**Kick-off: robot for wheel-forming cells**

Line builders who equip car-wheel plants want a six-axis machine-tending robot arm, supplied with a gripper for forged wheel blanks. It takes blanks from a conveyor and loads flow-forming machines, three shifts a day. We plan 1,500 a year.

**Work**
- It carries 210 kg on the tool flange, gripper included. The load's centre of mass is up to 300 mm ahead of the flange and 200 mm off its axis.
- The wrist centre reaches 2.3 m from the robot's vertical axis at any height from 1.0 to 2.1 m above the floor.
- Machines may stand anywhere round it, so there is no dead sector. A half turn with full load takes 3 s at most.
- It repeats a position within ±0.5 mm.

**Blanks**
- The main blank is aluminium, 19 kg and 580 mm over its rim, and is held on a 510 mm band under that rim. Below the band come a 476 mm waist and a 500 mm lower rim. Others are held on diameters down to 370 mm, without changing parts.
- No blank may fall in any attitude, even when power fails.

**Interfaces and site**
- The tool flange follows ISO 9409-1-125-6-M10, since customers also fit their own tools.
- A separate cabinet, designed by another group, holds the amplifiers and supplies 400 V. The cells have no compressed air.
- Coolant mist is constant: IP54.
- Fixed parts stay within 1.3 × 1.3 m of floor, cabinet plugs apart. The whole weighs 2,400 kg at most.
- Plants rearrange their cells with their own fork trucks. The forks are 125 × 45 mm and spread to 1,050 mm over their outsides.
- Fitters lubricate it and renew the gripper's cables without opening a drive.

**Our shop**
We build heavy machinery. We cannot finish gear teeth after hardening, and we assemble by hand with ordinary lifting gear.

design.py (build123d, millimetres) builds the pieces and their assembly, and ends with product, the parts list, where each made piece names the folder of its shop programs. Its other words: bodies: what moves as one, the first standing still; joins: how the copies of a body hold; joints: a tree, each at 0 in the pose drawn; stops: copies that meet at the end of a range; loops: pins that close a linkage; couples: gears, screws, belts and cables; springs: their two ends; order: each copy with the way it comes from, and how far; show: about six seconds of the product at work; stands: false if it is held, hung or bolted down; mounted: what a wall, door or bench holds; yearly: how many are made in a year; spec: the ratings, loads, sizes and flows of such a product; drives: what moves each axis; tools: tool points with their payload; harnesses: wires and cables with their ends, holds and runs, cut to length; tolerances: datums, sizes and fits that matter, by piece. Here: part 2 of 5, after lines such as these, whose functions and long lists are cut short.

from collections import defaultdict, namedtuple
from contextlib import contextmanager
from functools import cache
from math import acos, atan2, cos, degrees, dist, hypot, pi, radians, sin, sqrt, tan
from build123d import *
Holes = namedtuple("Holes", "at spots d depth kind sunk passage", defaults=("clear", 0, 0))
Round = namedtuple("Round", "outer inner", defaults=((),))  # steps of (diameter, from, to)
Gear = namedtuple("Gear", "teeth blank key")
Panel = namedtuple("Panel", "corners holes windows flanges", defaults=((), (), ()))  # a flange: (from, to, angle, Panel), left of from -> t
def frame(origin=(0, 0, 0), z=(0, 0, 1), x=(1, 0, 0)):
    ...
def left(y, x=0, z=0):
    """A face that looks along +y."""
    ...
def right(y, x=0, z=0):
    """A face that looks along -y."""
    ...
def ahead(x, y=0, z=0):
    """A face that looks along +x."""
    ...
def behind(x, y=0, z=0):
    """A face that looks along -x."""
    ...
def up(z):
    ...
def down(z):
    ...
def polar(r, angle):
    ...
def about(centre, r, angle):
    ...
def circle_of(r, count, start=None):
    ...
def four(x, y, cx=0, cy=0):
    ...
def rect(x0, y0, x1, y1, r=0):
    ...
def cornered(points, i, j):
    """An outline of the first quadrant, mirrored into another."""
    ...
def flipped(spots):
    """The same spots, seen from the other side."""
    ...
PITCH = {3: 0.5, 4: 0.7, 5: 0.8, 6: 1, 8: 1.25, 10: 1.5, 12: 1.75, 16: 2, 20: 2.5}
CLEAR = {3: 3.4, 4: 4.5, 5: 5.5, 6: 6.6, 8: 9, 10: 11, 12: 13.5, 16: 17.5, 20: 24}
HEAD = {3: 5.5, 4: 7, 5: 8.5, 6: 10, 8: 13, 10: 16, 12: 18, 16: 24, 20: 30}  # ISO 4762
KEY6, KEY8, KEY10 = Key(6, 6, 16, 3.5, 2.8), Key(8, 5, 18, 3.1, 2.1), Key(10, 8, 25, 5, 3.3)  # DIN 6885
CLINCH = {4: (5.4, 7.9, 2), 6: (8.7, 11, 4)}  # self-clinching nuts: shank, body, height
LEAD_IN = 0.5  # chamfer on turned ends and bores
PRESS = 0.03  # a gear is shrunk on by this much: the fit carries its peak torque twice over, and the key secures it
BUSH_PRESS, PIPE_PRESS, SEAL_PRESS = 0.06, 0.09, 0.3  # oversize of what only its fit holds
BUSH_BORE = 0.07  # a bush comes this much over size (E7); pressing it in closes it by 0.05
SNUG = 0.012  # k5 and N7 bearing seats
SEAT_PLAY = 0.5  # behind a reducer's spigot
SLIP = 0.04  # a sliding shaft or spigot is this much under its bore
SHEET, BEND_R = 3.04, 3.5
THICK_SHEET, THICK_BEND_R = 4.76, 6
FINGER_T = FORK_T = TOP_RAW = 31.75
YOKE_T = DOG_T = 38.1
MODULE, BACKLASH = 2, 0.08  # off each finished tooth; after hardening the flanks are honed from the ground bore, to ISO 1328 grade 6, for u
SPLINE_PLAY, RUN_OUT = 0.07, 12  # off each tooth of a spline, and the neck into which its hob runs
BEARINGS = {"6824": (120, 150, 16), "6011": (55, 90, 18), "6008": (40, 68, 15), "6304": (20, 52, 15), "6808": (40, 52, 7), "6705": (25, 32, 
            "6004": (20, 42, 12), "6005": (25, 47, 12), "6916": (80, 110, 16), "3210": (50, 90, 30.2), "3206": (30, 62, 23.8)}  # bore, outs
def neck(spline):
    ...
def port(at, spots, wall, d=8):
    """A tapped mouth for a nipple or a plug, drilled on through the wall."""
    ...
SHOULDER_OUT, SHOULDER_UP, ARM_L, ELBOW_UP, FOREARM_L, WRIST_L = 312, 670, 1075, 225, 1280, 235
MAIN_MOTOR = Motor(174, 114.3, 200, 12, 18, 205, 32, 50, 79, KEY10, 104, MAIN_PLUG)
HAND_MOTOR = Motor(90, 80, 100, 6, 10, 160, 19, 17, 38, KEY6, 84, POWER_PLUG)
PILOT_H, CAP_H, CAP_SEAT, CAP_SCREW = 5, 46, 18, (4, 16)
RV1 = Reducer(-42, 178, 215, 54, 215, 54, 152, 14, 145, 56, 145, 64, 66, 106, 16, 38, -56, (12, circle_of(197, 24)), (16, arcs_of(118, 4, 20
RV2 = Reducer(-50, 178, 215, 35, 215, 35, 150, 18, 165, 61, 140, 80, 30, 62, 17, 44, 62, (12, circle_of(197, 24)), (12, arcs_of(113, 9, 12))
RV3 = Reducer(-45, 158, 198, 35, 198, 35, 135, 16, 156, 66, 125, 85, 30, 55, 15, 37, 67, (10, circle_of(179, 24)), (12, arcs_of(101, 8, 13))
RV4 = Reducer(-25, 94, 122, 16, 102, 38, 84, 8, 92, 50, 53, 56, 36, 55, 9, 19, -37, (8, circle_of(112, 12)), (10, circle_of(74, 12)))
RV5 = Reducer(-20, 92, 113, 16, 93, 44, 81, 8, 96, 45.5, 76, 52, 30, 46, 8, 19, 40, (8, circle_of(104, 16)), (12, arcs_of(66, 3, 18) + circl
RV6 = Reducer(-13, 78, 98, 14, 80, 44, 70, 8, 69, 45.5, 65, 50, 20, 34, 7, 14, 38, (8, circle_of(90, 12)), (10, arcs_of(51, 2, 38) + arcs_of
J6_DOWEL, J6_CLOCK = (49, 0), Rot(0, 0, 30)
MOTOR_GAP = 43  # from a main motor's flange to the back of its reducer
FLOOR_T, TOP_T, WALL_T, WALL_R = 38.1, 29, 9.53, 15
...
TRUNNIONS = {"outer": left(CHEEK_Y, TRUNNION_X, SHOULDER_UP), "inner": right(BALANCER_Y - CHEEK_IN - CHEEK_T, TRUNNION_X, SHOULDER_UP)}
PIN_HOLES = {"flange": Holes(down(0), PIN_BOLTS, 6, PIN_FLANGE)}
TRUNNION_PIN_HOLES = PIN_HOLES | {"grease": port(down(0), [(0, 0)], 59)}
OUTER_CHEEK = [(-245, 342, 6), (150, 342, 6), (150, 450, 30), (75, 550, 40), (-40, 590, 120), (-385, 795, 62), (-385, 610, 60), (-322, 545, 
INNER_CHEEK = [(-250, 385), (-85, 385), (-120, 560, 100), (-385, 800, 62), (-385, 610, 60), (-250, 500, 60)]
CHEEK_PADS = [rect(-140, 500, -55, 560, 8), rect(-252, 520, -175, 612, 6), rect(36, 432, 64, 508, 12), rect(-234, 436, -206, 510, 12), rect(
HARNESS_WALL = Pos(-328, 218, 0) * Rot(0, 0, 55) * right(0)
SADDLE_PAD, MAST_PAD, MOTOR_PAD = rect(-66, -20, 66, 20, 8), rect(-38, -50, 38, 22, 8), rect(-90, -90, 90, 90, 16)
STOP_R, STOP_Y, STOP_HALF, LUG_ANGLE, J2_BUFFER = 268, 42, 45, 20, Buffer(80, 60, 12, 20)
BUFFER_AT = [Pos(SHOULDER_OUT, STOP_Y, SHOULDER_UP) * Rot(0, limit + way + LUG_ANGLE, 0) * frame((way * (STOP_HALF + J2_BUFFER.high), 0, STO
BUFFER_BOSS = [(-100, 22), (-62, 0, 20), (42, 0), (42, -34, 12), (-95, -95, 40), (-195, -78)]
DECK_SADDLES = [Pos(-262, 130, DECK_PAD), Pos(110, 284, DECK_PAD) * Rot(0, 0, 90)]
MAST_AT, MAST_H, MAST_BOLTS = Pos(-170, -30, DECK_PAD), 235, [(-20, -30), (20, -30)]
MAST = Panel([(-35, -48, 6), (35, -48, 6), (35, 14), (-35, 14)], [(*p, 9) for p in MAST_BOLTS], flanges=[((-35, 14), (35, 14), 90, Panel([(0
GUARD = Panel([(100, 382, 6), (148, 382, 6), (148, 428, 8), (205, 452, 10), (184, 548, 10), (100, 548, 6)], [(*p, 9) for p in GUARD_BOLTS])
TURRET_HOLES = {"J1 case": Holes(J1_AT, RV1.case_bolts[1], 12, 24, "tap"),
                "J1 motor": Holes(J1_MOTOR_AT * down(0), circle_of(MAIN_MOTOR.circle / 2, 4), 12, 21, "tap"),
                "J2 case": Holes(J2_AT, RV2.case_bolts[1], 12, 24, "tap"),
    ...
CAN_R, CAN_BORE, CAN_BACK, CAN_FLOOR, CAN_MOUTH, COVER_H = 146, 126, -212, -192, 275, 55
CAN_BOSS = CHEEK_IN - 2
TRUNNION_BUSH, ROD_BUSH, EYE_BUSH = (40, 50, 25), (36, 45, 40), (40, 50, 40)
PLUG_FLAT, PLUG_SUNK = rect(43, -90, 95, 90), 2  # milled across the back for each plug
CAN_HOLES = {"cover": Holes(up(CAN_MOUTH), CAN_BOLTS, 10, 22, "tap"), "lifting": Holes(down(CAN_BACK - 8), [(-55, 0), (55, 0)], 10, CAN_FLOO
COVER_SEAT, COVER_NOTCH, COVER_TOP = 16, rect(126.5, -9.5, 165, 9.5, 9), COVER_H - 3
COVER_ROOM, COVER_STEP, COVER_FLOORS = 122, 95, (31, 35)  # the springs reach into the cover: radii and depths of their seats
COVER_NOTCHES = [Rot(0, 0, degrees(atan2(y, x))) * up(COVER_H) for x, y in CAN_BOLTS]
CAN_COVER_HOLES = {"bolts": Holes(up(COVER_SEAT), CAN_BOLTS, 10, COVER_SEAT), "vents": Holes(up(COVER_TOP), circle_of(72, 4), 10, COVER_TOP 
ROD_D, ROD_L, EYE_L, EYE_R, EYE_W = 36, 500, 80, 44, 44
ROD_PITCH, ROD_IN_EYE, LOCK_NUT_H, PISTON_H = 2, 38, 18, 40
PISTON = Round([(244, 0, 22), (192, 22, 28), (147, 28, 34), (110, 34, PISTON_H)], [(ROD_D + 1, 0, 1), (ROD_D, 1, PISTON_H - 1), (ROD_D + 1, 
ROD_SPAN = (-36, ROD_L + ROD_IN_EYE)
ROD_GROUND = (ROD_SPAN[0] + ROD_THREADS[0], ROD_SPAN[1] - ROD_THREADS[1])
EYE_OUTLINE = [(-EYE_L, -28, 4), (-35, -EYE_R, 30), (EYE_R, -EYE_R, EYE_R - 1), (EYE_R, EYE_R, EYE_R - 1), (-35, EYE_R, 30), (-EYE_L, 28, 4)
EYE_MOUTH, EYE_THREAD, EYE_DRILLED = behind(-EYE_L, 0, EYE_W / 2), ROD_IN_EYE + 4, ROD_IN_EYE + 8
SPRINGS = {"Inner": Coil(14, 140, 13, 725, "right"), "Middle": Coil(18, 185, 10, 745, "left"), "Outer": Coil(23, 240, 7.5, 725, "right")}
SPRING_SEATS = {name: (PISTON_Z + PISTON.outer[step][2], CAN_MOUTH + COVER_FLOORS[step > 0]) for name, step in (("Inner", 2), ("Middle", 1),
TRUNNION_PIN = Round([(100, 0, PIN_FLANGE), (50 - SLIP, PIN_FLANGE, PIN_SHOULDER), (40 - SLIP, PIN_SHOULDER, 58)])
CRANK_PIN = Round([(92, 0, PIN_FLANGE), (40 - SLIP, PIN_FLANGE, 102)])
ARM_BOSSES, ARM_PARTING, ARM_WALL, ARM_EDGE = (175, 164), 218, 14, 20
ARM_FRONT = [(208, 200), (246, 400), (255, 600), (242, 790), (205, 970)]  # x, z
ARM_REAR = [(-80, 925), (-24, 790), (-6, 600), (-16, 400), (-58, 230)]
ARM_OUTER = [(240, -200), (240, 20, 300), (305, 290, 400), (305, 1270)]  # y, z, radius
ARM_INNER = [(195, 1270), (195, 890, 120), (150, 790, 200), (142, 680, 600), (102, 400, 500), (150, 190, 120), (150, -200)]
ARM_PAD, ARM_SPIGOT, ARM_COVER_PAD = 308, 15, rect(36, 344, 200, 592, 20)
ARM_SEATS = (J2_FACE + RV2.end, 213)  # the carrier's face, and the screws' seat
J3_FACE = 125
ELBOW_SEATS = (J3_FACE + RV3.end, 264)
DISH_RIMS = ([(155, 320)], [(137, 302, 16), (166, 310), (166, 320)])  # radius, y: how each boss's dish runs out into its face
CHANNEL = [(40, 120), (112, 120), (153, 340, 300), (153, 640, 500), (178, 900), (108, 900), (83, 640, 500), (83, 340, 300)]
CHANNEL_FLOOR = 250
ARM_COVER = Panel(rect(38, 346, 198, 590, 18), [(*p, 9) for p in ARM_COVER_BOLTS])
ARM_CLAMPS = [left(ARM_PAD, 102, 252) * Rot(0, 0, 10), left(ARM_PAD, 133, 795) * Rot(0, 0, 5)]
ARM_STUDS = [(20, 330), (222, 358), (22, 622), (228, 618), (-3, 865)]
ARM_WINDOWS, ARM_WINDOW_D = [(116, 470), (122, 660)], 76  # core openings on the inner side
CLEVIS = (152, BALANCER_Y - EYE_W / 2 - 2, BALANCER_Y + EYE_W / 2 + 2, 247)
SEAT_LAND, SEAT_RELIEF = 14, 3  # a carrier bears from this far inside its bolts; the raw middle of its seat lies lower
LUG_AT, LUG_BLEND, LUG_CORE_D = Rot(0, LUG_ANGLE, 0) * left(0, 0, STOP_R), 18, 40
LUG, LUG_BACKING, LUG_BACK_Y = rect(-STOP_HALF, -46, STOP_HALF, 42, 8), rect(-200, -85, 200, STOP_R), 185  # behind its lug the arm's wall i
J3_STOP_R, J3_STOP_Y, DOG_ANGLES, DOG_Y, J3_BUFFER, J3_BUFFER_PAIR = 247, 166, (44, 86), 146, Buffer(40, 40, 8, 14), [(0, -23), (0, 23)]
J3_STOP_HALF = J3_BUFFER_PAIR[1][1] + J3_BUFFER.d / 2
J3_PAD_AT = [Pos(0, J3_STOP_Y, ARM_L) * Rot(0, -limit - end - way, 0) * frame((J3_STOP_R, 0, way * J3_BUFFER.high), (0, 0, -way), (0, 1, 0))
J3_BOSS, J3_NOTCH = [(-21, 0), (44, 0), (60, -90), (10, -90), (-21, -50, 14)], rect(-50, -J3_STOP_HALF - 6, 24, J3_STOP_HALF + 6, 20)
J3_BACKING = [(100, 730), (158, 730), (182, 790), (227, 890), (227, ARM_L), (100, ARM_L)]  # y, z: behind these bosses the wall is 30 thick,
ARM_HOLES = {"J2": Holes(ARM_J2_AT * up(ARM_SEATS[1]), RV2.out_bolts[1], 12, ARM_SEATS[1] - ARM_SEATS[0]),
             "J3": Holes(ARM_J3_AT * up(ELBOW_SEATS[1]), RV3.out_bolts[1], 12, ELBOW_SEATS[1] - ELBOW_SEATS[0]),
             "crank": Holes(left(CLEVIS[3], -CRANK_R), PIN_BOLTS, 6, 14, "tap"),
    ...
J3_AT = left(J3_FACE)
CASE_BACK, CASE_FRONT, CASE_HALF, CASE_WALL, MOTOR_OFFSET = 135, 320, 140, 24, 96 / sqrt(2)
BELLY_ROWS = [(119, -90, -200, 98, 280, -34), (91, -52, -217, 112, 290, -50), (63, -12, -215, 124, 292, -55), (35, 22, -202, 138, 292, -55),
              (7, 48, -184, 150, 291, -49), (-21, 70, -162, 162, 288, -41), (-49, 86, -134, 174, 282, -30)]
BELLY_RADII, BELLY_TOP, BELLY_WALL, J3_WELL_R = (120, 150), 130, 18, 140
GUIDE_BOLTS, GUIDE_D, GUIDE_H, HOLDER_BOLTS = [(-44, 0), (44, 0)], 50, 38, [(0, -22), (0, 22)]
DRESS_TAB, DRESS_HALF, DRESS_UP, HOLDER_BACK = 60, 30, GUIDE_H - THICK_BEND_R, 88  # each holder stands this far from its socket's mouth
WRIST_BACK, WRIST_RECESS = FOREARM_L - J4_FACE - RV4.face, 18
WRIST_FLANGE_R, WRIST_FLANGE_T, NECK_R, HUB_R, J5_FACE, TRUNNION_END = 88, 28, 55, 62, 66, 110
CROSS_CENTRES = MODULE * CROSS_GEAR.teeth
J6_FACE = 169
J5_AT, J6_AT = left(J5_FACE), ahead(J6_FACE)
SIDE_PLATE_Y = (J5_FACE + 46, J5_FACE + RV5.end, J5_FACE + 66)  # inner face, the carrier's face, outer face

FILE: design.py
GEAR_CASE_Y, GEAR_CASE_R, GEAR_ROOM_R, WRIST_COVER_T = (-134, -100), 78, 66, THICK_SHEET
GEAR_CASE = rect(-GEAR_CASE_R, -GEAR_CASE_R, CROSS_CENTRES + GEAR_CASE_R, GEAR_CASE_R, GEAR_CASE_R - 1)
EAR_HALF = 54
BEND_BRIDGE = rect(118, -EAR_HALF, J6_FACE - 6, EAR_HALF, 14)
BEND_BOWL = [(0, 104), (20, 104, 40), (RV6.flange, 146, 12), (RV6.flange, J6_FACE), (0, J6_FACE)]  # radius about J6, x
EAR_BOLTS, EAR_DOWELS, EAR_JACKS = [(144, -39), (146, -13), (146, 13), (144, 39)], [(129, -25), (129, 25)], [(128, 0)]
BEND_STOP, BEND_STOP_BOLTS = rect(-30, -20, 30, 20, 4), [(21, -11), (21, 11)]  # the bend housing meets it just past either end of J5
BEND_STOP_AT = [Rot(turn, 0, 0) * Pos(-140, 0, NECK_R + 2) for turn in (0, 180)]
BEND_STOP_PLATE = Panel(BEND_STOP, [(*p, CLEAR[5]) for p in BEND_STOP_BOLTS])
WRIST_COVER_BOLTS = [polar(72, a) for a in (100, 180, 260)] + [(CROSS_CENTRES + x, z) for x, z in (polar(72, a) for a in (-80, 0, 80))]
# The conduit ends on the bend housing, and a slip ring round the tool flange takes its cores across J6
RING_X, RING_R, RING_SLEEVE_R, COLLAR_X, COLLAR_R = (192, 241), 100, 85, (241.5, 251), 95
BRACKET_Z, BRACKET_PAD, BRACKET_BOLTS, RING_LUG = EAR_HALF + 5, rect(120, 82, 163, 110, 6), [(128, 92), (154, 92)], (202, 106)
RING_MOUTH = Pos(172, 89, BRACKET_Z + THICK_SHEET + GUIDE_H) * Rot(0, 0, 50) * left(0)
WRIST_HOLDER_AT = RING_MOUTH * up(HOLDER_BACK) * right(GUIDE_H)
CONDUIT_BRACKET = Panel([(120, 84, 6), (166, 84, 6), (188, 97, 10), (211, 97, 6), (211, 115, 6), (156, 115, 20), (86, 178, 8), (69, 158, 8), (120, 113, 20)])
BRACKET_HOLES = {"foot": Holes(up(THICK_SHEET), [*BRACKET_BOLTS, RING_LUG], 6, THICK_SHEET), "holder": Holes(up(-BRACKET_Z) * WRIST_HOLDER_AT, HOLDER_BOLTS, 5, THICK_SHEET, "tap through")}
RING_LUG_HOLE = Holes(down(BRACKET_Z + THICK_SHEET), flipped([RING_LUG]), 6, 9, "tap")
WRIST_BODY_HOLES = {"J4": Holes(ahead(WRIST_FLANGE_T - WRIST_BACK), RV4.out_bolts[1], 10, WRIST_FLANGE_T), "J5 case": Holes(J5_AT, RV5.case_bolts[1], 8, 16, "tap"),
                    **{f"stop {k}": Holes(at, BEND_STOP_BOLTS, 5, 7, "tap") for k, at in enumerate(BEND_STOP_AT, 1)}}
BEND_HOLES = {"J6 case": Holes(J6_AT, RV6.case_bolts[1], 8, 13, "tap"), "ear": Holes(left(SIDE_PLATE_Y[0]), EAR_BOLTS, 10, 17, "tap"), "dowels": Holes(left(SIDE_PLATE_Y[0]), EAR_DOWELS, 16, 21, "ream", passage=22),
              "cover": Holes(right(GEAR_CASE_Y[0]), WRIST_COVER_BOLTS, 5, 10, "tap"), "outlet": port(down(-80), [(134, 48)], 58),
              "bracket": Holes(up(BRACKET_Z), BRACKET_BOLTS, 6, 11, "tap")}
SIDE_BOSS_R = 88
SIDE_ARM, SIDE_ARM_T, SIDE_ARM_EDGE = [(22, 82, 20), (86, 57, 200), (J6_FACE - 3, 56, 21)], 19, 17  # half of its outline; the rounding takes nearly all its thickness
SIDE_PLATE = rect(-SIDE_BOSS_R, -SIDE_BOSS_R, SIDE_ARM[-1][0], SIDE_BOSS_R)
WRIST_CAP_BOLTS, WRIST_CAP_H, WRIST_CAP_ROOM, WRIST_CAP_SEAT, WRIST_CAP_PORT = circle_of(82, 6), 15, (76.5, 9), 5, (0, -52)
SIDE_PLATE_HOLES = {"carrier": Holes(left(SIDE_PLATE_Y[2]), RV5.out_bolts[1], 12, 14, sunk=4), "ear": Holes(left(SIDE_PLATE_Y[2]), EAR_BOLTS, 10, 20, sunk=9.5),
                    "dowels": Holes(left(SIDE_PLATE_Y[2]), EAR_DOWELS, 16, 20, "ream through"), "jacks": Holes(left(SIDE_PLATE_Y[2]), EAR_JACKS, 8, 20, "tap through"),
                    "grease way": Holes(left(SIDE_PLATE_Y[2]), [(0, 0)], 8, 14), "cap": Holes(left(SIDE_PLATE_Y[2]), WRIST_CAP_BOLTS, 4, 9, "tap")}
WRIST_CAP_HOLES = {"bolts": Holes(up(WRIST_CAP_H), WRIST_CAP_BOLTS, 4, WRIST_CAP_H, sunk=WRIST_CAP_H - WRIST_CAP_SEAT), "outlet": Holes(up(WRIST_CAP_H), [WRIST_CAP_PORT], 8, WRIST_CAP_H - WRIST_CAP_ROOM[1], "tap through")}
WRIST_COVER = Panel(rect(-GEAR_CASE_R - 1, -GEAR_CASE_R - 1, CROSS_CENTRES + GEAR_CASE_R + 1, GEAR_CASE_R + 1, GEAR_CASE_R))
WRIST_COVER_HOLES = {"bolts": Holes(up(WRIST_COVER_T), WRIST_COVER_BOLTS, 5, WRIST_COVER_T), "grease": Holes(up(WRIST_COVER_T), [(0, 0), (CROSS_CENTRES / 2, 45), (CROSS_CENTRES, 0)], 8, WRIST_COVER_T, "tap through")}
# Tool face: ISO 9409-1-125-6-M10, with its 80 H7 centring recess
TOOL_PILOT = 80
TOOL_FLANGE = Round([(160, -20, 0)], [(2 * RV6.pilot, -20, -16), (30, -16, -8), (TOOL_PILOT, -8, 0)])
TOOL_BOLTS, TOOL_DOWEL = circle_of(62.5, 6), [polar(62.5, 60)]
DOWEL_SLOT, DOWEL_SLOT_AT = rect(-6, -5.05, 6, 5.05, 5.05), J6_CLOCK * Pos(*J6_DOWEL)  # the carrier's spigot centres the flange, and its dowel clocks it in this slot
TOOL_FLANGE_HOLES = {"carrier": Holes(J6_CLOCK, RV6.out_bolts[1], 10, 16, sunk=10.5), "tool": Holes(up(0), TOOL_BOLTS, 10, 20, "tap through"), "dowel": Holes(up(0), TOOL_DOWEL, 10, 20, "ream through")}

# ---------------------------------------------------------------- hand: x runs along the fingers, y along the beam

ADAPTER = Round([(TOOL_PILOT - SLIP, -6, 0), (160, 0, 20)])
# At the rated 1,100 N the steel beam lets a ball nut tilt by 0.5 mrad, and a finger springs by 1 mm
BEAM_X, BEAM_HALF, BEAM_Z = (20, 65), 390, (-88, 22)
BEAM_BOLTS, BEAM_DOWELS = [(-24, -42), (24, -42), (-49, 6), (49, 6)], [(-67, -6), (67, -6)]
ADAPTER_HOLES = {"tool": Holes(up(20), TOOL_BOLTS, 10, 20, sunk=10.3), "dowels": Holes(up(20), TOOL_DOWEL + BEAM_DOWELS, 10, 20, "ream through"), "beam": Holes(up(20), BEAM_BOLTS, 12, 20, "tap through")}
COLLAR_MID, COLLAR_GRIP = sum(COLLAR_X) / 2 - WRIST_L, COLLAR_R - 1 - ADAPTER.outer[1][0] / 2
COLLAR_HOLES = {f"slip ring {k}": Holes(Rot(0, 0, a) * ahead(ADAPTER.outer[1][0] / 2, 0, COLLAR_MID), [(0, 0)], 4, 12, "tap") for k, a in enumerate((120, 300), 1)}
RING_LEADS = {name: ahead(0) * Rot(0, 0, a) * ahead(COLLAR_R + 12, 0, COLLAR_MID) for name, a in (("io", 40), ("Hp", 128), ("He", 163))}  # where each cable leaves the collar
RAIL_Z, RAIL_Y, RAIL_L, RAIL_W, RAIL_H, RAIL_BOLTS = (-72, 6), 270, 240, 20, 20, range(-105, 106, 30)  # size 20 roller rail
DATUM_Z, DATUM_FROM, DATUM_H = (RAIL_Z[0] + RAIL_W / 2, RAIL_Z[1] - RAIL_W / 2), 155, 3  # the rails lie against the sides of this rib
CARRIAGE, CARRIAGE_BOLTS = (106, 44, 30), four(25, 16)
BLANK_X, BLANK_R, FINGER_Z, VEE = 608, 255, -38, 15
JAW_Y, JAW_W, JAW_X, SLOT_X = 297, 80, (110, 220), 170
GRIP_RANGE = tuple(round((d / 2 - BLANK_R) / cos(radians(VEE))) for d in (330, 580))
OVERRUN = 1  # from each end of the range to its stop
HAND_GEAR = Gear(42, Round([(36, 0, 8), (88, 8, 22)], [(24, 0, 22)]), KEY8)
HAND_PINION = Gear(38, Round([(32, 0, 8), (80, 8, 22)], [(HAND_MOTOR.shaft, 0, 22)]), KEY6)
SCREW_AXIS, DRIVE_SLANT = (140, 50), 158  # x, z; and the way from there to the motor
HAND_MOTOR_AXIS = about(SCREW_AXIS, MODULE * (HAND_GEAR.teeth + HAND_PINION.teeth) / 2, DRIVE_SLANT)
GEAR_ROOMS = [(centre, max(gear.blank.outer)[0] / 2 + 1.5) for centre, gear in ((SCREW_AXIS, HAND_GEAR), (HAND_MOTOR_AXIS, HAND_PINION))]
DRIVE_Y, LID_T = (-20, -4, 20, 35), 7  # the gear housing's back, floor and rim, and the top of the lid's ridge
DRIVE_CROWN = [*((*about(SCREW_AXIS, 61, a), 10) for a in (-90, -30, 30, 90)), (116, 103, 9), (110, 126, 9), (21, 126, 10), (21, 35, 10)]  # a hexagon round the gear, and a square round the motor's flange
DRIVE_OUTLINE = [(BEAM_X[1], -26, 2), (94, -26, 8), (102, 8, 12), *DRIVE_CROWN, (BEAM_X[1], 35, 9)]
LID_OUTLINE = [(92, 16, 20), *DRIVE_CROWN, (80, 35, 12)]
LID_RIDGE = [(*about(centre, 27 * sqrt(2), DRIVE_SLANT + a), 22) for centre, a in ((HAND_MOTOR_AXIS, -45), (HAND_MOTOR_AXIS, 45), (SCREW_AXIS, 135), (SCREW_AXIS, 225))]
LID_BOLTS, LID_DOWELS = ([about(SCREW_AXIS, 53, a) for a in gear] + [about(HAND_MOTOR_AXIS, HAND_MOTOR.circle / 2, a) for a in pinion] for gear, pinion in (((-90, 30, 90), (45, 225)), ((-30,), (135,))))
DRIVE_FOOT, DRIVE_DOWELS = four(11, 14, 0, -3), [(-11, -3), (11, -3)]
SENSOR_BOX, SENSOR_BOX_BOLTS = (76, 180, 104), [(150, -33), (350, -33)]  # deep, long, high
SENSOR_FOOT = (64, -54)
SENSOR_BOLTS = [(SENSOR_FOOT[0] + y, SENSOR_FOOT[1]) for y in (-15, 15)]
BEAM_HOLES = {"adapter": Holes(ahead(BEAM_X[1]), BEAM_BOLTS, 12, BEAM_X[1] - BEAM_X[0], sunk=14),
              "adapter dowels": Holes(behind(BEAM_X[0]), flipped(BEAM_DOWELS), 10, 16, "ream"),
              "drive dowels": Holes(ahead(BEAM_X[1]), DRIVE_DOWELS, 8, 13, "ream"),
              "rails": Holes(ahead(BEAM_X[1]), [(side * RAIL_Y + y, z) for side in (1, -1) for z in RAIL_Z for y in RAIL_BOLTS], 5, 13, "tap"),
              "stops": Holes(ahead(BEAM_X[1]), [(side * (JAW_Y + GRIP_RANGE[0] - (CARRIAGE[0] + HEAD[8]) / 2 - OVERRUN), RAIL_Z[0] + 17) for side in (1, -1)], 8, 14, "tap"),
              "drive": Holes(behind(BEAM_X[0]), flipped(DRIVE_FOOT), 8, BEAM_X[1] - BEAM_X[0], sunk=10),
              "box": Holes(behind(BEAM_X[0]), flipped(SENSOR_BOX_BOLTS), 6, 12, "tap"),
              "sensor": Holes(ahead(BEAM_X[1]), SENSOR_BOLTS, 6, 12, "tap")}
HAND_MOTOR_AT = left(DRIVE_Y[0], *HAND_MOTOR_AXIS) * Rot(0, 0, -90)
SCREW_AT = left(0, *SCREW_AXIS)
DRIVE_HOLES = {"motor": Holes(HAND_MOTOR_AT * down(0), circle_of(HAND_MOTOR.circle / 2, 4), HAND_MOTOR.bolt, 12, "tap", passage=17),
               "lid": Holes(left(DRIVE_Y[2]), flipped(LID_BOLTS), 5, 13, "tap"),
               "foot": Holes(behind(BEAM_X[1]), flipped(DRIVE_FOOT), 8, 18, "tap"),
               "foot dowels": Holes(behind(BEAM_X[1]), flipped(DRIVE_DOWELS), 8, 13, "ream"),
               "lid dowels": Holes(left(DRIVE_Y[2]), flipped(LID_DOWELS), 5, 13, "ream", passage=14),
              "grease": Holes(ahead(DRIVE_CROWN[1][0], 8, SCREW_AXIS[1]), [(0, 0)], 8, 8, "tap through"),  # in at the gear, and out at the pinion
              "outlet": Holes(up(DRIVE_CROWN[5][1]), [(81, 8)], 8, 9, "tap through")}
LID_HOLES = {"bolts": Holes(left(DRIVE_Y[2] + LID_T), flipped(LID_BOLTS), 5, LID_T), "dowels": Holes(left(DRIVE_Y[2] + LID_T), flipped(LID_DOWELS), 5, LID_T, "ream through")}
DRIVE_ENDS, DRIVE_SEAT = (DRIVE_Y[0] - 12, DRIVE_Y[3] + 10), DRIVE_Y[1] - BEARINGS["6005"][2]
DRIVE_SHAFT = Round([(24, DRIVE_ENDS[0], DRIVE_SEAT), (25 + SNUG, DRIVE_SEAT, DRIVE_Y[1]), (24 + PRESS, *DRIVE_Y[1:3]), (20 + SNUG, DRIVE_Y[2], DRIVE_ENDS[1])], [(12, *DRIVE_ENDS)])
DRIVE_PINS, DRIVE_KEYS = (DRIVE_ENDS[0] + 6, DRIVE_ENDS[1] - 5), [(KEY8, sum(DRIVE_Y[1:3]) / 2)]
DRIVE_SHAFT_HOLES = {"far": Holes(ahead(12, 0, DRIVE_PINS[0]), [(0, 0)], 4, 24, "ream through"), "near": Holes(ahead(10, 0, DRIVE_PINS[1]), [(0, 0)], 4, 20, "ream through")}
BALL_SCREW_D, BALL_LEAD, NUT_FLANGE = 20, 10, 10
NUT_BOLTS = [polar(23.5, side * a) for side in (1, -1) for a in (45, 90, 135)]  # DIN 69051-5
BALL_END = JAW_Y + GRIP_RANGE[1] + JAW_W / 2 + NUT_FLANGE + OVERRUN
BALL_END_HOLE = Holes(up(BALL_END), [(0, 0)], 8, 16, "tap")
JAW_BOLTS = [(y, z) for y in (-28, 28) for z in RAIL_Z]
SLIDE_OUTLINE = rect(-JAW_W / 2, -95, JAW_W / 2, 30, 5)
SLIDE_HOLES = {"carriages": Holes(up(15), [(y, z + rail) for rail in RAIL_Z for y, z in CARRIAGE_BOLTS], 5, 15, sunk=5.5), "jaw": Holes(up(15), JAW_BOLTS, 10, 15, "tap through")}
JAW_OUTLINE = [(JAW_X[0], -88, 2), (JAW_X[1], -88, 6), (JAW_X[1], 26, 8), (166, 84, 14), (JAW_X[0] + 6, 84, 6), (JAW_X[0], 26, 20)]
# Two dowels pass through both cheeks and the finger's heel: they set its height, and bear 3,000 N m
FINGER_BOLTS, FINGER_DOWELS = ([(SLOT_X + x, FINGER_Z + z) for x, z in spots] for spots in (((13, -17), (13, 17), (36, 0)), ((36, -17), (36, 17))))
SLOT_W, FINGER_DOWEL = FINGER_T + 0.35, (10, 70)
JAW_HOLES = {"slide": Holes(ahead(JAW_X[1]), JAW_BOLTS, 10, 110, sunk=23), "finger": Holes(left(JAW_W / 2), flipped(FINGER_BOLTS), 10, JAW_W),
             "dowels": Holes(left(JAW_W / 2), flipped(FINGER_DOWELS), FINGER_DOWEL[0], JAW_W, "ream through"),
             "left nut": Holes(left(JAW_W / 2, *SCREW_AXIS), NUT_BOLTS, 6, 14, "tap"), "right nut": Holes(right(-JAW_W / 2, *SCREW_AXIS), NUT_BOLTS, 6, 14, "tap")}
FINGER_EDGE = [(SLOT_X + 1, 31, 2), (JAW_X[1], 31, 10), (250, 20, 40), (420, 18, 20), (440, 33, 10), (722, 28, 14)]
FINGER = Panel([(x, FINGER_Z - z, r) for x, z, r in FINGER_EDGE] + [(x, FINGER_Z + z, r) for x, z, r in FINGER_EDGE[::-1]], windows=[rect(BLANK_X - 66, FINGER_Z - 14, BLANK_X + 66, FINGER_Z + 14, 13)])
VEE_BOLTS = (-88, 88)
FINGER_HOLES = {"jaw": Holes(up(FINGER_T), FINGER_BOLTS, 10, FINGER_T, "tap through"), "dowels": Holes(up(FINGER_T), FINGER_DOWELS, FINGER_DOWEL[0], FINGER_T, "ream through"),
                "vee": Holes(up(FINGER_T), [(BLANK_X + x, FINGER_Z) for x in VEE_BOLTS], 8, FINGER_T)}
FINGER_Y = JAW_Y + SLOT_W / 2 - FINGER_T  # its inner face
VEE_ROOT, VEE_HALF = FINGER_Y - THICK_SHEET - BLANK_R / cos(radians(VEE)), 108
VEE_OUTLINE = [(-VEE_HALF, 0, 2), (VEE_HALF, 0, 2), (VEE_HALF, VEE_ROOT + VEE_HALF * tan(radians(VEE)), 5), (0, VEE_ROOT, 30), (-VEE_HALF, VEE_ROOT + VEE_HALF * tan(radians(VEE)), 5)]
VEE_T = 20
VEE_HOLES = {"finger": Holes(right(0, 0, VEE_T / 2), [(x, 0) for x in VEE_BOLTS], 8, 16, "tap")}
# The keeper's edge stands in the blank's waist: with the jaws shut, the blank is caught along its axis both ways
KEEPER_R, KEEPER_DROP = 242, 46.7
KEEPER_ROOT = FINGER_Y - THICK_SHEET - THICK_BEND_R - KEEPER_R / cos(radians(VEE))
KEEPER_EDGE = Panel([(0, 0), (2 * VEE_HALF, 0), *((VEE_HALF + x, y - VEE_ROOT + KEEPER_ROOT, r) for x, y, r in VEE_OUTLINE[2:])])
KEEPER = Panel([(-VEE_HALF, -VEE_T / 2, 2), (VEE_HALF, -VEE_T / 2, 2), (VEE_HALF, KEEPER_DROP), (-VEE_HALF, KEEPER_DROP)], [(x, 0, CLEAR[8]) for x in VEE_BOLTS], flanges=[((-VEE_HALF, KEEPER_DROP), (VEE_HALF, KEEPER_DROP), 90, KEEPER_EDGE)])
SENSOR_BRACKET = Panel([(-28, -12, 4), (28, -12, 4), (28, 14), (-28, 14)], [(-15, 0, 7), (15, 0, 7)], flanges=[((-28, 14), (28, 14), 90, Panel([(0, 0), (56, 0), (44, 170, 6), (12, 170, 6)], [(28, 130, 4.5), (28, 155, 4.5)]))])
BLANK_PROFILE = [(118, -4, 3), (150, 2, 20), (222, -12, 8), (236, 6, 6), (276, 4, 6), (280, 13, 2), (290, 13, 4), (290, -3, 4), (BLANK_R, -14, 6), (BLANK_R, -62, 20), (238, -92, 10), (250, -106, 3), (250, -116, 3),
                 (226, -116, 3), (224, -88, 10), (238, -56, 20), (236, -28, 8), (118, -20, 3)]
CONDUIT_D, HOLDER_FOOT = 28, 5.5

# ---------------------------------------------------------------- features

SIDE = Plane.XZ.location
CUT = Mode.SUBTRACT


def corners_of(points):
    """For each corner (x, y, radius) of a closed outline: where its arc begins, its middle, and where it ends."""
    arcs = []
    for before, here, after in zip([points[-1], *points[:-1]], points, [*points[1:], points[0]]):
        at, r = Vector(*here[:2]), here[2] if len(here) > 2 else 0
        a, b = (Vector(*before[:2]) - at).normalized(), (Vector(*after[:2]) - at).normalized()
        half = radians(a.get_angle(b)) / 2
        arcs.append((at + a * (r / tan(half)), at + (a + b).normalized() * (r / sin(half) - r), at + b * (r / tan(half))) if r else (at, at, at))
    return arcs


def outline(points):
    arcs, edges = corners_of(points), []
    for (a, middle, b), following in zip(arcs, arcs[1:] + arcs[:1]):
        if (a - b).length > 1e-6:
            edges.append(Edge.make_three_point_arc(a, middle, b))
        if (b - following[0]).length > 1e-6:
            edges.append(Edge.make_line(b, following[0]))
    return Face(Wire(edges))


def spun(profile):
    return Solid.revolve(outline(profile).moved(SIDE), 360, Axis.Z)


def turned(profile, at=Location(), mode=Mode.ADD):
    """Revolves a profile of (radius, z, corner radius) about the z of a place."""
    revolve(outline(profile).moved(at * SIDE), Axis.Z.located(at), mode=mode)


def disc(r, z0, z1, at=Location(), mode=Mode.ADD, hole=0, edge=0):
    turned([(hole, z0), (r, z0), (r, z1, edge), (hole, z1)], at, mode)


def seat(r, z_mouth, z_floor, at=Location()):
    """A machined bore with its lead-in."""
    way = 1 if z_floor > z_mouth else -1
    turned([(0, z_mouth), (r + LEAD_IN, z_mouth), (r, z_mouth + way * LEAD_IN), (r, z_floor), (0, z_floor)], at, CUT)


def ring_seat(number):
    """The radius of the N7 bore for a bearing's outer ring."""
    return (BEARINGS[number][1] - SNUG) / 2


def pad(points, z0, z1, at=Location(), mode=Mode.ADD, edge=(0, 0), taper=0):
    """Extrudes an outline from z0 to z1 of a place, with its edges rounded at either end."""
    with BuildPart(mode=Mode.PRIVATE) as block:
        extrude(outline(points).moved(up(z0)), abs(z1 - z0), dir=(0, 0, 1 if z1 > z0 else -1), taper=taper)
        for z, r in zip((z0, z1), edge):
            if r:
                fillet(block.edges().filter_by_position(Axis.Z, z - 0.01, z + 0.01), r)
    add(block.part.moved(at), mode=mode)


def slab(points, y0, y1, mode=Mode.ADD, edge=(0, 0)):
    """Extrudes an outline of (x, z) from y0 to y1."""
    pad(points, -y0, -y1, SIDE, mode, edge)


def blend(builder, r):
    """Fillets the seam along which the last feature meets the body."""
    fillet(builder.edges(Select.NEW), r)


def drilled_depth(holes):
    return holes.passage or holes.depth + 3 * PITCH[holes.d] * (holes.kind == "tap")


def drill_size(holes):
    if holes.kind in ("clear", "clinch"):
        return CLEAR[holes.d] if holes.kind == "clear" else CLINCH[holes.d][0]
    return {8: 6.8, 12: 10.2}.get(holes.d, holes.d - PITCH[holes.d]) if "tap" in holes.kind else holes.d - (0.2 if holes.d < 13 else 0.5)


def drill(table):
    """Cuts every row of holes of a piece."""
    for holes in table.values():
        r, core, deep = (drill_size(holes) if holes.kind in ("clear", "clinch") else holes.d) / 2, drill_size(holes) / 2, drilled_depth(holes)
        mouth = [(HEAD[holes.d] / 2 + 0.5, 0.5), (HEAD[holes.d] / 2 + 0.5, -holes.sunk), (r, -holes.sunk)] if holes.sunk else [(r, 0.5)]
        floor = [(r, -holes.depth), (core, -holes.depth), (core, -deep), (0, -deep - 0.6 * core)] if deep > holes.depth else [(r, -deep - 0.5), (0, -deep - 0.5)]
        tool = spun([(0, 0.5), *mouth, *floor])
        add([tool.moved(holes.at * Pos(*spot)) for spot in holes.spots], mode=CUT)


def groove(*grooves):
    for ring in grooves:
        disc(ring.outer, 0, ring.high, ring.at, CUT, hole=ring.inner)


def stepped(steps, inside=False):
    """The (radius, z) line of turned steps, with a lead-in on each edge that stands out."""
    way, line = -1 if inside else 1, []
    for k, (d, z0, z1) in enumerate(steps):
        rises = [way * (d - steps[n][0]) / 2 if 0 <= n < len(steps) else 9 for n in (k - 1, k + 1)]
        line += [(d / 2 - way * LEAD_IN, z0), (d / 2, z0 + LEAD_IN)] if rises[0] > 0.8 else [(d / 2, z0)]
        line += [(d / 2, z1 - LEAD_IN), (d / 2 - way * LEAD_IN, z1)] if rises[1] > 0.8 else [(d / 2, z1)]
    return line


def lathe(shape):
    inner = stepped(shape.inner, True) if shape.inner else [(0, shape.outer[0][1]), (0, shape.outer[-1][2])]
    turned(stepped(shape.outer) + inner[::-1])


def radius_at(shape, z):
    return next(d / 2 for d, z0, z1 in shape.outer if z0 <= z <= z1)


def key_at(shape, key, z):
    return frame((radius_at(shape, z) - key.seat, 0, z), (1, 0, 0), (0, 0, 1))


def key_outline(key):
    return rect(-key.long / 2, -key.wide / 2, key.long / 2, key.wide / 2, key.wide / 2)


def key_seats(shape, keys):
    for key, z in keys:
        pad(key_outline(key), 0, key.high, key_at(shape, key, z), CUT)


def keyway(key, bore, z0, z1):
    pad(rect(0, -key.wide / 2, bore / 2 + key.hub, key.wide / 2), z0, z1, mode=CUT)


def half_tooth(module, teeth, backlash, r):
    """Half the angle that an involute tooth takes at a radius."""
    pitch = module * teeth / 2
    involute = lambda r: tan(angle := acos(min(1, pitch * cos(radians(20)) / r))) - angle
    return degrees((pi * module / 2 - backlash) / (2 * pitch) + involute(pitch) - involute(r))


def flank(module, teeth, backlash):
    """(radius, half angle of the tooth) at the root, at the start of the involute, on its way and at the tip."""
    pitch = module * teeth / 2
    tip, root = pitch + module, pitch - 1.25 * module
    start = max(pitch * cos(radians(20)), root)
    return [(r, half_tooth(module, teeth, backlash, r)) for r in (root, start, 0.57 * start + 0.43 * tip, tip)]


def spline_section(teeth, play):
    """A shaft's section, or with a negative play a hub's, whose teeth end 0.25 off the shaft's roots."""
    side = [(r, half_tooth(1, teeth, play, r)) for r in (teeth / 2 + step for step in (-1.25 if play > 0 else -1, -0.45, 0.4, 1.25))]
    return [polar(r, 360 * k / teeth + way * w) for k in range(teeth) for way in (-1, 1) for r, w in side[::-way]]


def shaft_spline(spline):
    groove(neck(spline))
    with BuildSketch(Plane.XY.offset(spline.start), mode=Mode.PRIVATE) as gaps:
        Circle(spline.teeth / 2 + 2)
        add(outline(spline_section(spline.teeth, SPLINE_PLAY)), mode=CUT)
    extrude(gaps.sketch, spline.end - spline.start, mode=CUT)


def hub_spline(spline):
    pad(spline_section(spline.teeth, -SPLINE_PLAY), spline.start, spline.end, mode=CUT)

def toothed(teeth):
    (root, foot), *curve = flank(MODULE, teeth, BACKLASH)
    edges = []
    for a in (360 * k / teeth for k in range(teeth)):
        rising, falling = [polar(r, a - w) for r, w in curve], [polar(r, a + w) for r, w in curve[::-1]]
        edges += [Edge.make_three_point_arc(*rising), Edge.make_line(rising[2], falling[0]), Edge.make_three_point_arc(*falling), Edge.make_line(polar(root, a + foot), polar(root, a + 360 / teeth - foot))]
        if curve[0][0] > root:
            edges += [Edge.make_line(polar(root, a - foot), rising[0]), Edge.make_line(falling[2], polar(root, a + foot))]
    return Face(Wire(edges))


def flange_edge(a, b):
    return Pos(*a) * Rot(0, 0, degrees(atan2(b[1] - a[1], b[0] - a[0])))


def folded(panel, t=SHEET, r=BEND_R, at=Location()):
    """A sheet panel with its holes, then each of its bends and flanges."""
    pad(panel.corners, 0, t, at)
    for x, y, d in panel.holes:
        disc(d / 2, 0, t, at * Pos(x, y), CUT)
    for window in panel.windows:
        pad(window, 0, t, at, CUT)
    for a, b, angle, flange in panel.flanges:
        edge, centre = at * flange_edge(a, b), t + r if angle > 0 else -r
        revolve(outline(rect(0, 0, dist(a, b), t)).moved(edge * SIDE), Axis((0, 0, centre), (angle, 0, 0)).located(edge), abs(angle))
        folded(flange, t, r, edge * up(centre) * Rot(angle, 0, 0) * up(-centre))


def sheet_piece(panel, t=SHEET, holes=None, r=BEND_R):
    with BuildPart() as piece:
        folded(panel, t, r)
        drill(holes or {})
    return piece.part


def round_piece(shape, holes=None, keys=(), grooves=(), spline=None, socket=None):
    with BuildPart() as piece:
        lathe(shape)
        groove(*grooves)
        drill(holes or {})
        key_seats(shape, keys)
        if spline:
            shaft_spline(spline)
        if socket:
            hub_spline(socket)
    return piece.part


def gear_piece(gear, holes=None, grooves=()):
    tip, z0, z1 = max(gear.blank.outer)
    with BuildPart() as piece:
        lathe(gear.blank)
        groove(*grooves)
        with BuildSketch(Plane.XY.offset(z0)):
            Circle(tip / 2 + 1)
            add(toothed(gear.teeth), mode=CUT)
        extrude(amount=z1 - z0, mode=CUT)
        if gear.key:
            keyway(gear.key, min(gear.blank.inner)[0], 0, gear.blank.outer[-1][2])
        drill(holes or {})
    return piece.part


def drilled(casting, holes, *grooves):
    with BuildPart() as piece:
        add(casting)
        groove(*grooves)
        drill(holes)
    return piece.part


# ---------------------------------------------------------------- pedestal and base

def make_floor_plate():
    return sheet_piece(FLOOR_PLATE, FLOOR_T, FLOOR_HOLES)


def make_pedestal_wall():
    return sheet_piece(PEDESTAL_WALL, WALL_T, r=WALL_R)


def make_pedestal_rib():
    return sheet_piece(PEDESTAL_RIB, WALL_T)


def make_top_plate():
    with BuildPart() as plate:
        folded(TOP_PLATE, TOP_RAW)
        for i, j in four(1, 1):
            pad(cornered(TOP_SEAT, i, j), TOP_T, TOP_RAW, mode=CUT)
        drill(TOP_HOLES)
    return plate.part


def base_outline(inset):
    quarter = [(x - inset, y - inset, r) for x, y, r in BASE_QUARTER]
    half = quarter + [(-x, y, r) for x, y, r in quarter[::-1]]
    return half + [(-x, -y, r) for x, y, r in half]


@cache
def base_casting():
    with BuildPart() as base:
        pad(base_outline(0), 8, BASE_DECK, edge=(0, 12), taper=1.5)
        turned([(0, BASE_DECK - 20), (250, BASE_DECK - 20), (246, BASE_DECK + 3, 6), (216, BASE_DECK + 14, 18), (213, BASE_TOP), (0, BASE_TOP)])
        for i, j in four(1, 1):
            pad(cornered(BASE_FOOT, i, j), 0, FOOT_H - 2, taper=7)
            pad(cornered(FOOT_PAD, i, j), FOOT_H - 2, FOOT_H)
        slab(rect(-142, 12, 142, 140, 12), BASE_BACK - 35, BASE_BACK)  # face for the connector box
        pad(YOKE_PAD, 0, BASE_DECK - J1_STOP_Z - 14, J1_STOP_AT)
        for side in (-1, 1):  # buttresses, from the pad down to the feet
            pad(cornered(rect(YOKE_EAR, -22, YOKE_HALF + 1, 22, 8), side, 1), -5, FOOT_H - 6 - J1_STOP_Z, J1_STOP_AT)
        disc(11, -20, 0, BASE_HOLES["J1 outlet"].at)
        slab(rect(-22, -10, 22, 80, 5), -360, -332, CUT)  # locating notch
        pad(base_outline(BASE_WALL + 6), -2, BASE_DECK - BASE_WALL, mode=CUT, edge=(0, 12), taper=1.5)
        turned([(0, 100), (185, 100), (172, BASE_UNDER + 4, 10), (146, BASE_UNDER + 4), (142, BASE_UNDER), (0, BASE_UNDER)], mode=CUT)
        disc(BASE_HOLE_R, 100, BASE_TOP, mode=CUT)
        slab(BASE_WINDOW, 280, BASE_BACK, CUT)
        seat(RV1.pilot, BASE_TOP, BASE_SEAT)
    return base.part


def make_base():
    return drilled(base_casting(), BASE_HOLES)


def make_stop_yoke():
    return sheet_piece(STOP_YOKE, YOKE_T, YOKE_HOLES)


def make_stop_slider():
    return sheet_piece(STOP_SLIDER, YOKE_T, SLIDER_HOLES)


def make_stop_dog():
    return round_piece(STOP_DOG, STOP_DOG_HOLES)


def make_fork_plate():
    return sheet_piece(FORK_PLATE, FORK_T, FORK_HOLES)


def make_fork_pocket():
    with BuildPart() as pocket:
        with BuildSketch():
            RectangleRounded(POCKET_W, POCKET_H, POCKET_R)
            RectangleRounded(POCKET_W - 2 * POCKET_WALL, POCKET_H - 2 * POCKET_WALL, POCKET_R - POCKET_WALL, mode=CUT)
        extrude(amount=FORK_W / 2, both=True)
    return pocket.part


def make_connector_tray():
    return sheet_piece(TRAY, holes=TRAY_HOLES)


def make_connector_hood():
    return sheet_piece(HOOD)


def make_battery_board():
    return sheet_piece(Panel(rect(-BOARD_W / 2, -BOARD_D / 2, BOARD_W / 2, BOARD_D / 2), [(*p, 3.2) for p in BOARD_HOLES]), BOARD_T)


def make_cable_bridge():
    return sheet_piece(BRIDGE)


def make_cable_saddle():
    return sheet_piece(SADDLE)


# ---------------------------------------------------------------- turret

def motor_seat(motor, at, wall, hole):
    """The pilot bore for a motor, and the way for its pinion through the wall."""
    seat(motor.pilot / 2, 0, PILOT_H + 2, at)
    disc(hole, 0, wall, at, CUT)


def bolt_radius(rv):
    return round(hypot(*rv.out_bolts[1][0]))


def reducer_seat(rv, at, room_r, room):
    """The spigot bore for a reducer, and the grease room behind it."""
    seat(rv.spigot, 0, rv.rear - SEAT_PLAY, at)
    disc(room_r, 0, rv.rear - room, at, CUT, edge=5)


@cache
def turret_casting():
    rim, motor_z, well = J1_FACE + TURRET_FLANGE, RV2.rear - MOTOR_GAP, DRUM_END - J2_FACE
    with BuildPart() as turret:
        slab([(112, DECK[0] + 6), (385, DECK[0] + 6), (462, 570), (SHOULDER_OUT, SHOULDER_UP), (138, SHOULDER_UP - 20)], DRUM_END + 22, J2_FACE - 10, edge=(10, 10))
        turned([(0, 0), (DRUM_R, 0), (DRUM_R, -34, 40), (WELL_R, well, 8), (0, well)], J2_AT)
        blend(turret, 6)
        pad(DECK_OUTLINE, *DECK, edge=(5, 6))
        turned([(0, J1_FACE), (TURRET_R, J1_FACE), (TURRET_R, rim, 6), (DRUM_R, rim, 8), (DRUM_R - 10, DECK[0], 10), (DRUM_R + 12, DECK[0]), (DRUM_R + 12, DECK[0] + 5), (0, DECK[0] + 5)])
        for angle, reach in TURRET_RIBS:
            pad([(195, rim - 8), (TURRET_R - 8, rim - 8), (TURRET_R - 8, rim + 6), (reach, DECK[0] - 28), (reach, DECK[0] + 8), (195, DECK[0] + 8)], -7, 7, Rot(0, 0, angle) * SIDE, edge=(4, 4))
        pad(rect(255, -50, 322, 50, 14), J1_FACE, J1_FACE + 16, Rot(0, 0, 212), edge=(0, 4))  # tab on the flange
        pad(DOG_NOTCH, J1_FACE, rim + 10, mode=CUT)
        pad(DOG_BOSS, DOG_SOCKET[0], DECK[0] + 8, edge=(5, 0))
        seat(STOP_DOG_D / 2, *DOG_SOCKET, Pos(STOP_DOG_R, 0))
        for x, top, toe in ((150, 500, -245), (250, 470, -185)):
            pad([(DRUM_END + 32, DECK[0] + 6), (DRUM_END + 32, top), (toe, DECK[1] + 4), (toe, DECK[0] + 6)], -8, 8, ahead(x), edge=(4, 4))
        slab(OUTER_CHEEK, CHEEK_Y - CHEEK_T, CHEEK_Y - 4, edge=(4, 6))
        pad([(0, 350, 10), (176, 350), (176, 440), (95, 440, 20), (70, 462, 10), (0, 462, 8)], -10, 10, HARNESS_WALL, edge=(4, 4))
        slab(INNER_CHEEK, BALANCER_Y - CHEEK_IN - CHEEK_T + 3, BALANCER_Y - CHEEK_IN, edge=(5, 5))
        for at in TRUNNIONS.values():
            disc(55, -10, 0, at)
        for points in CHEEK_PADS:
            slab(points, CHEEK_Y - 12, CHEEK_Y)
        for at in BUFFER_AT:
            pad(BUFFER_BOSS, -J2_BUFFER.d / 2 - 1, J2_BUFFER.d / 2 + 1, at * SIDE)
        pad(MOTOR_PAD, 0, 30, J1_MOTOR_AT, edge=(0, 5))
        disc(74, DECK[0], DECK_PAD)
        for at in DECK_SADDLES:
            pad(SADDLE_PAD, -10, 0, at)
        pad(MAST_PAD, -10, 0, MAST_AT)
        for spot in TURRET_HOLES["J1 grease"].spots:
            disc(14, DECK[0], DECK_PAD, Pos(*spot))
        # the well for the J2 motor, and the pocket under it
        turned([(0, motor_z), (124, motor_z), (130, motor_z + 8), (WELL_R - 20, motor_z + 8, 7), (WELL_R - 16, well - 1), (0, well - 1)], J2_AT, CUT)
        slab([(134, DECK[1] + 2, 8), (372, DECK[1] + 2, 8), (394, 462, 6), (290, 432, 200), (147, 520, 6)], DRUM_END + 40, J2_FACE, CUT, edge=(5, 0))
        reducer_seat(RV2, J2_AT, RV2.spigot - 12, 8)
        motor_seat(MAIN_MOTOR, J2_MOTOR_AT, MOTOR_GAP, 42)
        reducer_seat(RV1, J1_AT, J1_CHAMBER[0], J1_CHAMBER[1] - J1_FACE + RV1.rear)
        motor_seat(MAIN_MOTOR, J1_MOTOR_AT, 102, 34)
        seat(ring_seat("6824"), J1_CHAMBER[1], J1_CHAMBER[1] + BEARINGS["6824"][2])
        disc(69, J1_CHAMBER[1], PIPE_SEAL_Z, mode=CUT)
        seat(PIPE_SEAL[1] / 2, PIPE_SEAL_Z, PIPE_SEAL_Z + PIPE_SEAL[2])
        disc(54, J1_FACE, DECK_PAD, mode=CUT)
        for at in TRUNNIONS.values():
            seat(25, 0, -CHEEK_T - 1, at)
    return turret.part


def make_turret():
    return drilled(turret_casting(), TURRET_HOLES)


def make_cable_pipe():
    return round_piece(CABLE_PIPE)


def make_j1_wheel():
    return gear_piece(J1_WHEEL, J1_WHEEL_HOLES)


def make_j1_pinion():
    return gear_piece(J1_PINION)


def make_cable_mast():
    return sheet_piece(MAST)


def make_cable_guard():
    return sheet_piece(GUARD)


# ---------------------------------------------------------------- balancer

@cache
def can_casting():
    with BuildPart() as can:
        turned([(0, CAN_BACK - 8), (84, CAN_BACK - 8, 4), (92, CAN_BACK, 4), (CAN_R - 2, CAN_BACK + 3, 42), (CAN_R, CAN_MOUTH), (0, CAN_MOUTH)])
        for at in (ahead(0), behind(0)):
            turned([(0, 110), (70, 110), (44, CAN_BOSS), (0, CAN_BOSS)], at)
        fillet(can.edges().filter_by(GeomType.BSPLINE), 14)
        turned([(0, 130), (34, 130), (14, 172, 5), (0, 172)], Rot(0, 0, -52) * ahead(0, 0, -95))  # rest for the press
        turned([(0, CAN_FLOOR), (CAN_BORE + 2, CAN_FLOOR, 18), (CAN_BORE + 4, CAN_MOUTH - 60, 20), (CAN_BORE, CAN_MOUTH - 40), (CAN_BORE, CAN_MOUTH - LEAD_IN), (CAN_BORE + LEAD_IN, CAN_MOUTH), (0, CAN_MOUTH)], mode=CUT)
        for at in (ahead(0), behind(0)):
            seat(TRUNNION_BUSH[1] / 2, CAN_BOSS, CAN_BOSS - TRUNNION_BUSH[2], at)
    return can.part


def make_balancer_can():
    with BuildPart() as can:
        add(can_casting())
        drill(CAN_HOLES)
        for side in (1, -1):
            pad(cornered(PLUG_FLAT, side, 1), 0, -PLUG_SUNK, CAN_HOLES["lifting"].at, CUT)
    return can.part


@cache
def can_cover_casting():
    spigot, (outer, inner) = CAN_BORE - 0.1, COVER_FLOORS
    with BuildPart() as cover:
        turned([(20, 8), (36, 8, 3), (38, 28, 4), (53.5, 28), (54.5, inner), (COVER_STEP - 0.5, inner), (COVER_STEP, outer), (COVER_ROOM, outer), (COVER_ROOM, LEAD_IN - 6), (COVER_ROOM + LEAD_IN, -6),
                (spigot - LEAD_IN, -6), (spigot, LEAD_IN - 6), (spigot, 0), (CAN_R, 0), (CAN_R - 2, COVER_TOP, 34), (48, COVER_TOP, 3), (44, COVER_H), (20, COVER_H)])
        seat(ROD_BUSH[1] / 2, COVER_H, COVER_H - ROD_BUSH[2])
    return cover.part


def make_balancer_cover():
    with BuildPart() as cover:
        add(can_cover_casting())
        for at in COVER_NOTCHES:
            pad(COVER_NOTCH, 0, COVER_SEAT - COVER_H, at, CUT)
        drill(CAN_COVER_HOLES)
    return cover.part


def make_balancer_rod():
    start, end = ROD_GROUND
    with BuildPart() as rod:
        lathe(Round([(ROD_D, ROD_SPAN[0], start), (ROD_D - 2 * SLIP, start, end), (ROD_D, end, ROD_SPAN[1])]))
    return rod.part


def make_piston():
    return round_piece(PISTON)


def make_rod_eye():
    with BuildPart() as eye:
        pad(EYE_OUTLINE, 0, EYE_W)
        seat(EYE_BUSH[1] / 2, EYE_W, 0)
        disc(ROD_D / 2, 0, -EYE_THREAD, EYE_MOUTH, CUT)
        disc((ROD_D - ROD_PITCH) / 2, 0, -EYE_DRILLED, EYE_MOUTH, CUT)
    return eye.part


def make_ring(bore, outside, wide):
    with BuildPart() as ring:
        disc(outside / 2, 0, wide, hole=bore / 2)
    return ring.part


def make_bush(bore, outside, long):
    return round_piece(Round([(outside + BUSH_PRESS, 0, long)], [(bore + BUSH_BORE, 0, long)]))


def make_spring(name):
    coil, (start, end) = SPRINGS[name], SPRING_SEATS[name]
    return make_ring(coil.outer - 2 * coil.wire, coil.outer, end - start)


def make_trunnion_pin():
    return round_piece(TRUNNION_PIN, TRUNNION_PIN_HOLES)


def make_crank_pin():
    return round_piece(CRANK_PIN, PIN_HOLES)


# ---------------------------------------------------------------- lower arm

def arm_section(y, inset):
    """The arm's bowed outline at one depth: a boss at each end, and two flowing edges."""
    low, high = (r - inset for r in ARM_BOSSES)
    on_boss = lambda r, z, angle: Vector(polar(r, angle)[0], y, z + polar(r, angle)[1])
    along = lambda angle: Vector(-sin(radians(angle)), 0, cos(radians(angle)))
    return Face(Wire([Edge.make_three_point_arc(*(on_boss(low, 0, a) for a in (145, 250, 352))),
                      Edge.make_spline([on_boss(low, 0, 352), *(Vector(x - inset, y, z) for x, z in ARM_FRONT), on_boss(high, ARM_L, 20)], [along(352), along(20)]),
                      Edge.make_three_point_arc(*(on_boss(high, ARM_L, a) for a in (20, 110, 215))),
                      Edge.make_spline([on_boss(high, ARM_L, 215), *(Vector(x + inset, y, z) for x, z in ARM_REAR), on_boss(low, 0, 145)], [along(215), along(145)])]))


@cache
def arm_body(wall):
    """The arm's skin, or the room inside a wall: lofted each way from the parting, shaped across, and rounded."""
    with BuildPart() as body:
        loft([arm_section(ARM_PARTING + y, wall + abs(y) * tan(radians(2))) for y in (-130, 0, 130)], ruled=True)
        pad([(p[0] - wall, *p[1:]) for p in ARM_OUTER] + [(p[0] + wall, *p[1:]) for p in ARM_INNER], -300, 300, ahead(0), Mode.INTERSECT)
        flanks = body.faces().filter_by(lambda f: abs(f.normal_at().Y) < 0.2).edges()
        fillet(body.faces().filter_by(lambda f: abs(f.normal_at().Y) > 0.2).edges().filter_by(lambda e: e in flanks), ARM_EDGE - wall)
    return body.part


@cache
def arm_room():
    with BuildPart() as room:
        add(arm_body(ARM_WALL))
        for r, z in zip(ARM_BOSSES, (0, ARM_L)):
            disc(r + 2, 0, 400, left(0, 0, z), CUT)
        for row in ("cover", "low clamp", "high clamp", "spare"):
            for spot in ARM_HOLES[row].spots:
                disc(17, 0, -28, ARM_HOLES[row].at * Pos(*spot), CUT, edge=5)
        slab([(x + (-ARM_WALL if k in (0, 5, 6, 7) else ARM_WALL), z + (40 if z > 800 else -40 if z < 200 else 0), *r) for k, (x, z, *r) in enumerate(CHANNEL)], CHANNEL_FLOOR - ARM_WALL, 400, CUT, edge=(14, 0))
        pad(LUG_BACKING, 0, LUG_BACK_Y, LUG_AT, CUT, edge=(0, 40))
        pad(J3_BACKING, -300, 300, ahead(0), CUT)
        for spot in ARM_WINDOWS:
            turned([(0, 40), (ARM_WINDOW_D / 2 - 4, 40), (ARM_WINDOW_D / 2 + 3, 180), (0, 180)], left(0, *spot))
    return room.part


@cache
def arm_casting():
    with BuildPart() as arm:
        add(arm_body(0))
        pad(LUG, STOP_Y - J2_BUFFER.d / 2 - 2, ARM_PARTING, LUG_AT, edge=(5, 0))
        blend(arm, LUG_BLEND)
        slab([(-120, -96), (-120, 96), (-CRANK_R - 54, 36, 52), (-CRANK_R - 54, -36, 52)], CLEVIS[0], CLEVIS[3] - 10, edge=(8, 8))
        disc(48, 230, CLEVIS[3], left(0, -CRANK_R))
        slab([(-300, -170), (-148, -110, 20), (-148, 110, 20), (-300, 170)], CLEVIS[1], CLEVIS[2], CUT)
        for at in J3_PAD_AT:
            pad(J3_BOSS, -J3_STOP_HALF - 4, J3_STOP_HALF + 4, at * SIDE, edge=(4, 4))
            pad(J3_NOTCH, 0, J3_BUFFER.high, at, CUT)
        slab(ARM_COVER_PAD, 295, ARM_PAD)
        for at in ARM_CLAMPS:
            pad(rect(-68, -28, 68, 28, 8), -24, 0, at, taper=3)
        for spot in ARM_STUDS:
            turned([(0, 280), (19, 280), (15, ARM_PAD), (0, ARM_PAD)], left(0, *spot))
        add(arm_room(), mode=CUT)
        disc(LUG_CORE_D / 2, -1, LUG_BACK_Y + 1, LUG_AT, CUT)
        with BuildPart(mode=CUT):
            slab(CHANNEL, CHANNEL_FLOOR, 330, edge=(12, 0))
            pad([(CHANNEL_FLOOR - 10, 100), (CHANNEL_FLOOR - 10, 760), (320, 895), (340, 895), (340, 100)], -300, 300, ahead(0), Mode.INTERSECT)
        for at, (face, screws), rv, rim in zip((left(0), left(0, 0, ARM_L)), (ARM_SEATS, ELBOW_SEATS), (RV2, RV3), DISH_RIMS):
            bolts = bolt_radius(rv)
            turned([(0, face + 22), (bolts - 22, face + 22, 10), (bolts - 16, screws), (bolts + 16, screws), *rim, (0, 320)], at, CUT)
            seat(rv.pilot, face - ARM_SPIGOT, face, at)
            disc(bolts - SEAT_LAND, face, face + SEAT_RELIEF, at, CUT, edge=2)
        for holes in (ARM_HOLES["J2 grease"], ARM_HOLES["J3 grease"]):
            turned([(0, -26), (21, -26), (15, 0), (0, 0)], holes.at * Pos(*holes.spots[0]))
        seat(20, CLEVIS[3], CLEVIS[0] - 1, left(0, -CRANK_R))
    return arm.part


def make_lower_arm():
    return drilled(arm_casting(), ARM_HOLES)


def make_arm_cover():
    return sheet_piece(ARM_COVER)


def make_arm_clamp():
    return sheet_piece(ARM_CLAMP)


# ---------------------------------------------------------------- elbow housing, forearm and their shafts

def belly_section(row, wall=0):
    y, back, bottom, heel, front, chin = row
    ease = wall * tan(radians(22.5))
    return outline([(back + wall, bottom + wall, 0.4 * (heel - back) - wall), (heel - ease, bottom + wall, BELLY_RADII[0] - wall), (front - wall, chin + ease, BELLY_RADII[1] - wall),
                    (front - wall, BELLY_TOP - 3 * wall), (CASE_BACK + 3 + wall, BELLY_TOP - 3 * wall), (CASE_BACK + 3 + wall, 0), (back + wall, 0)]).moved(right(y))


@cache
def elbow_belly():
    """A shell round the motor's well, open toward the far side."""
    with BuildPart() as room:
        loft([belly_section(row, BELLY_WALL) for row in BELLY_ROWS[1:]])
        disc(J3_WELL_R + BELLY_WALL, -J3_FACE, J3_FACE, left(0), CUT)
    with BuildPart() as belly:
        loft([belly_section(row) for row in BELLY_ROWS])
        add(room.part, mode=CUT)
        disc(J3_WELL_R, -2 * J3_FACE, RV3.rear - MOTOR_GAP + 12, J3_AT, CUT)
    return belly.part
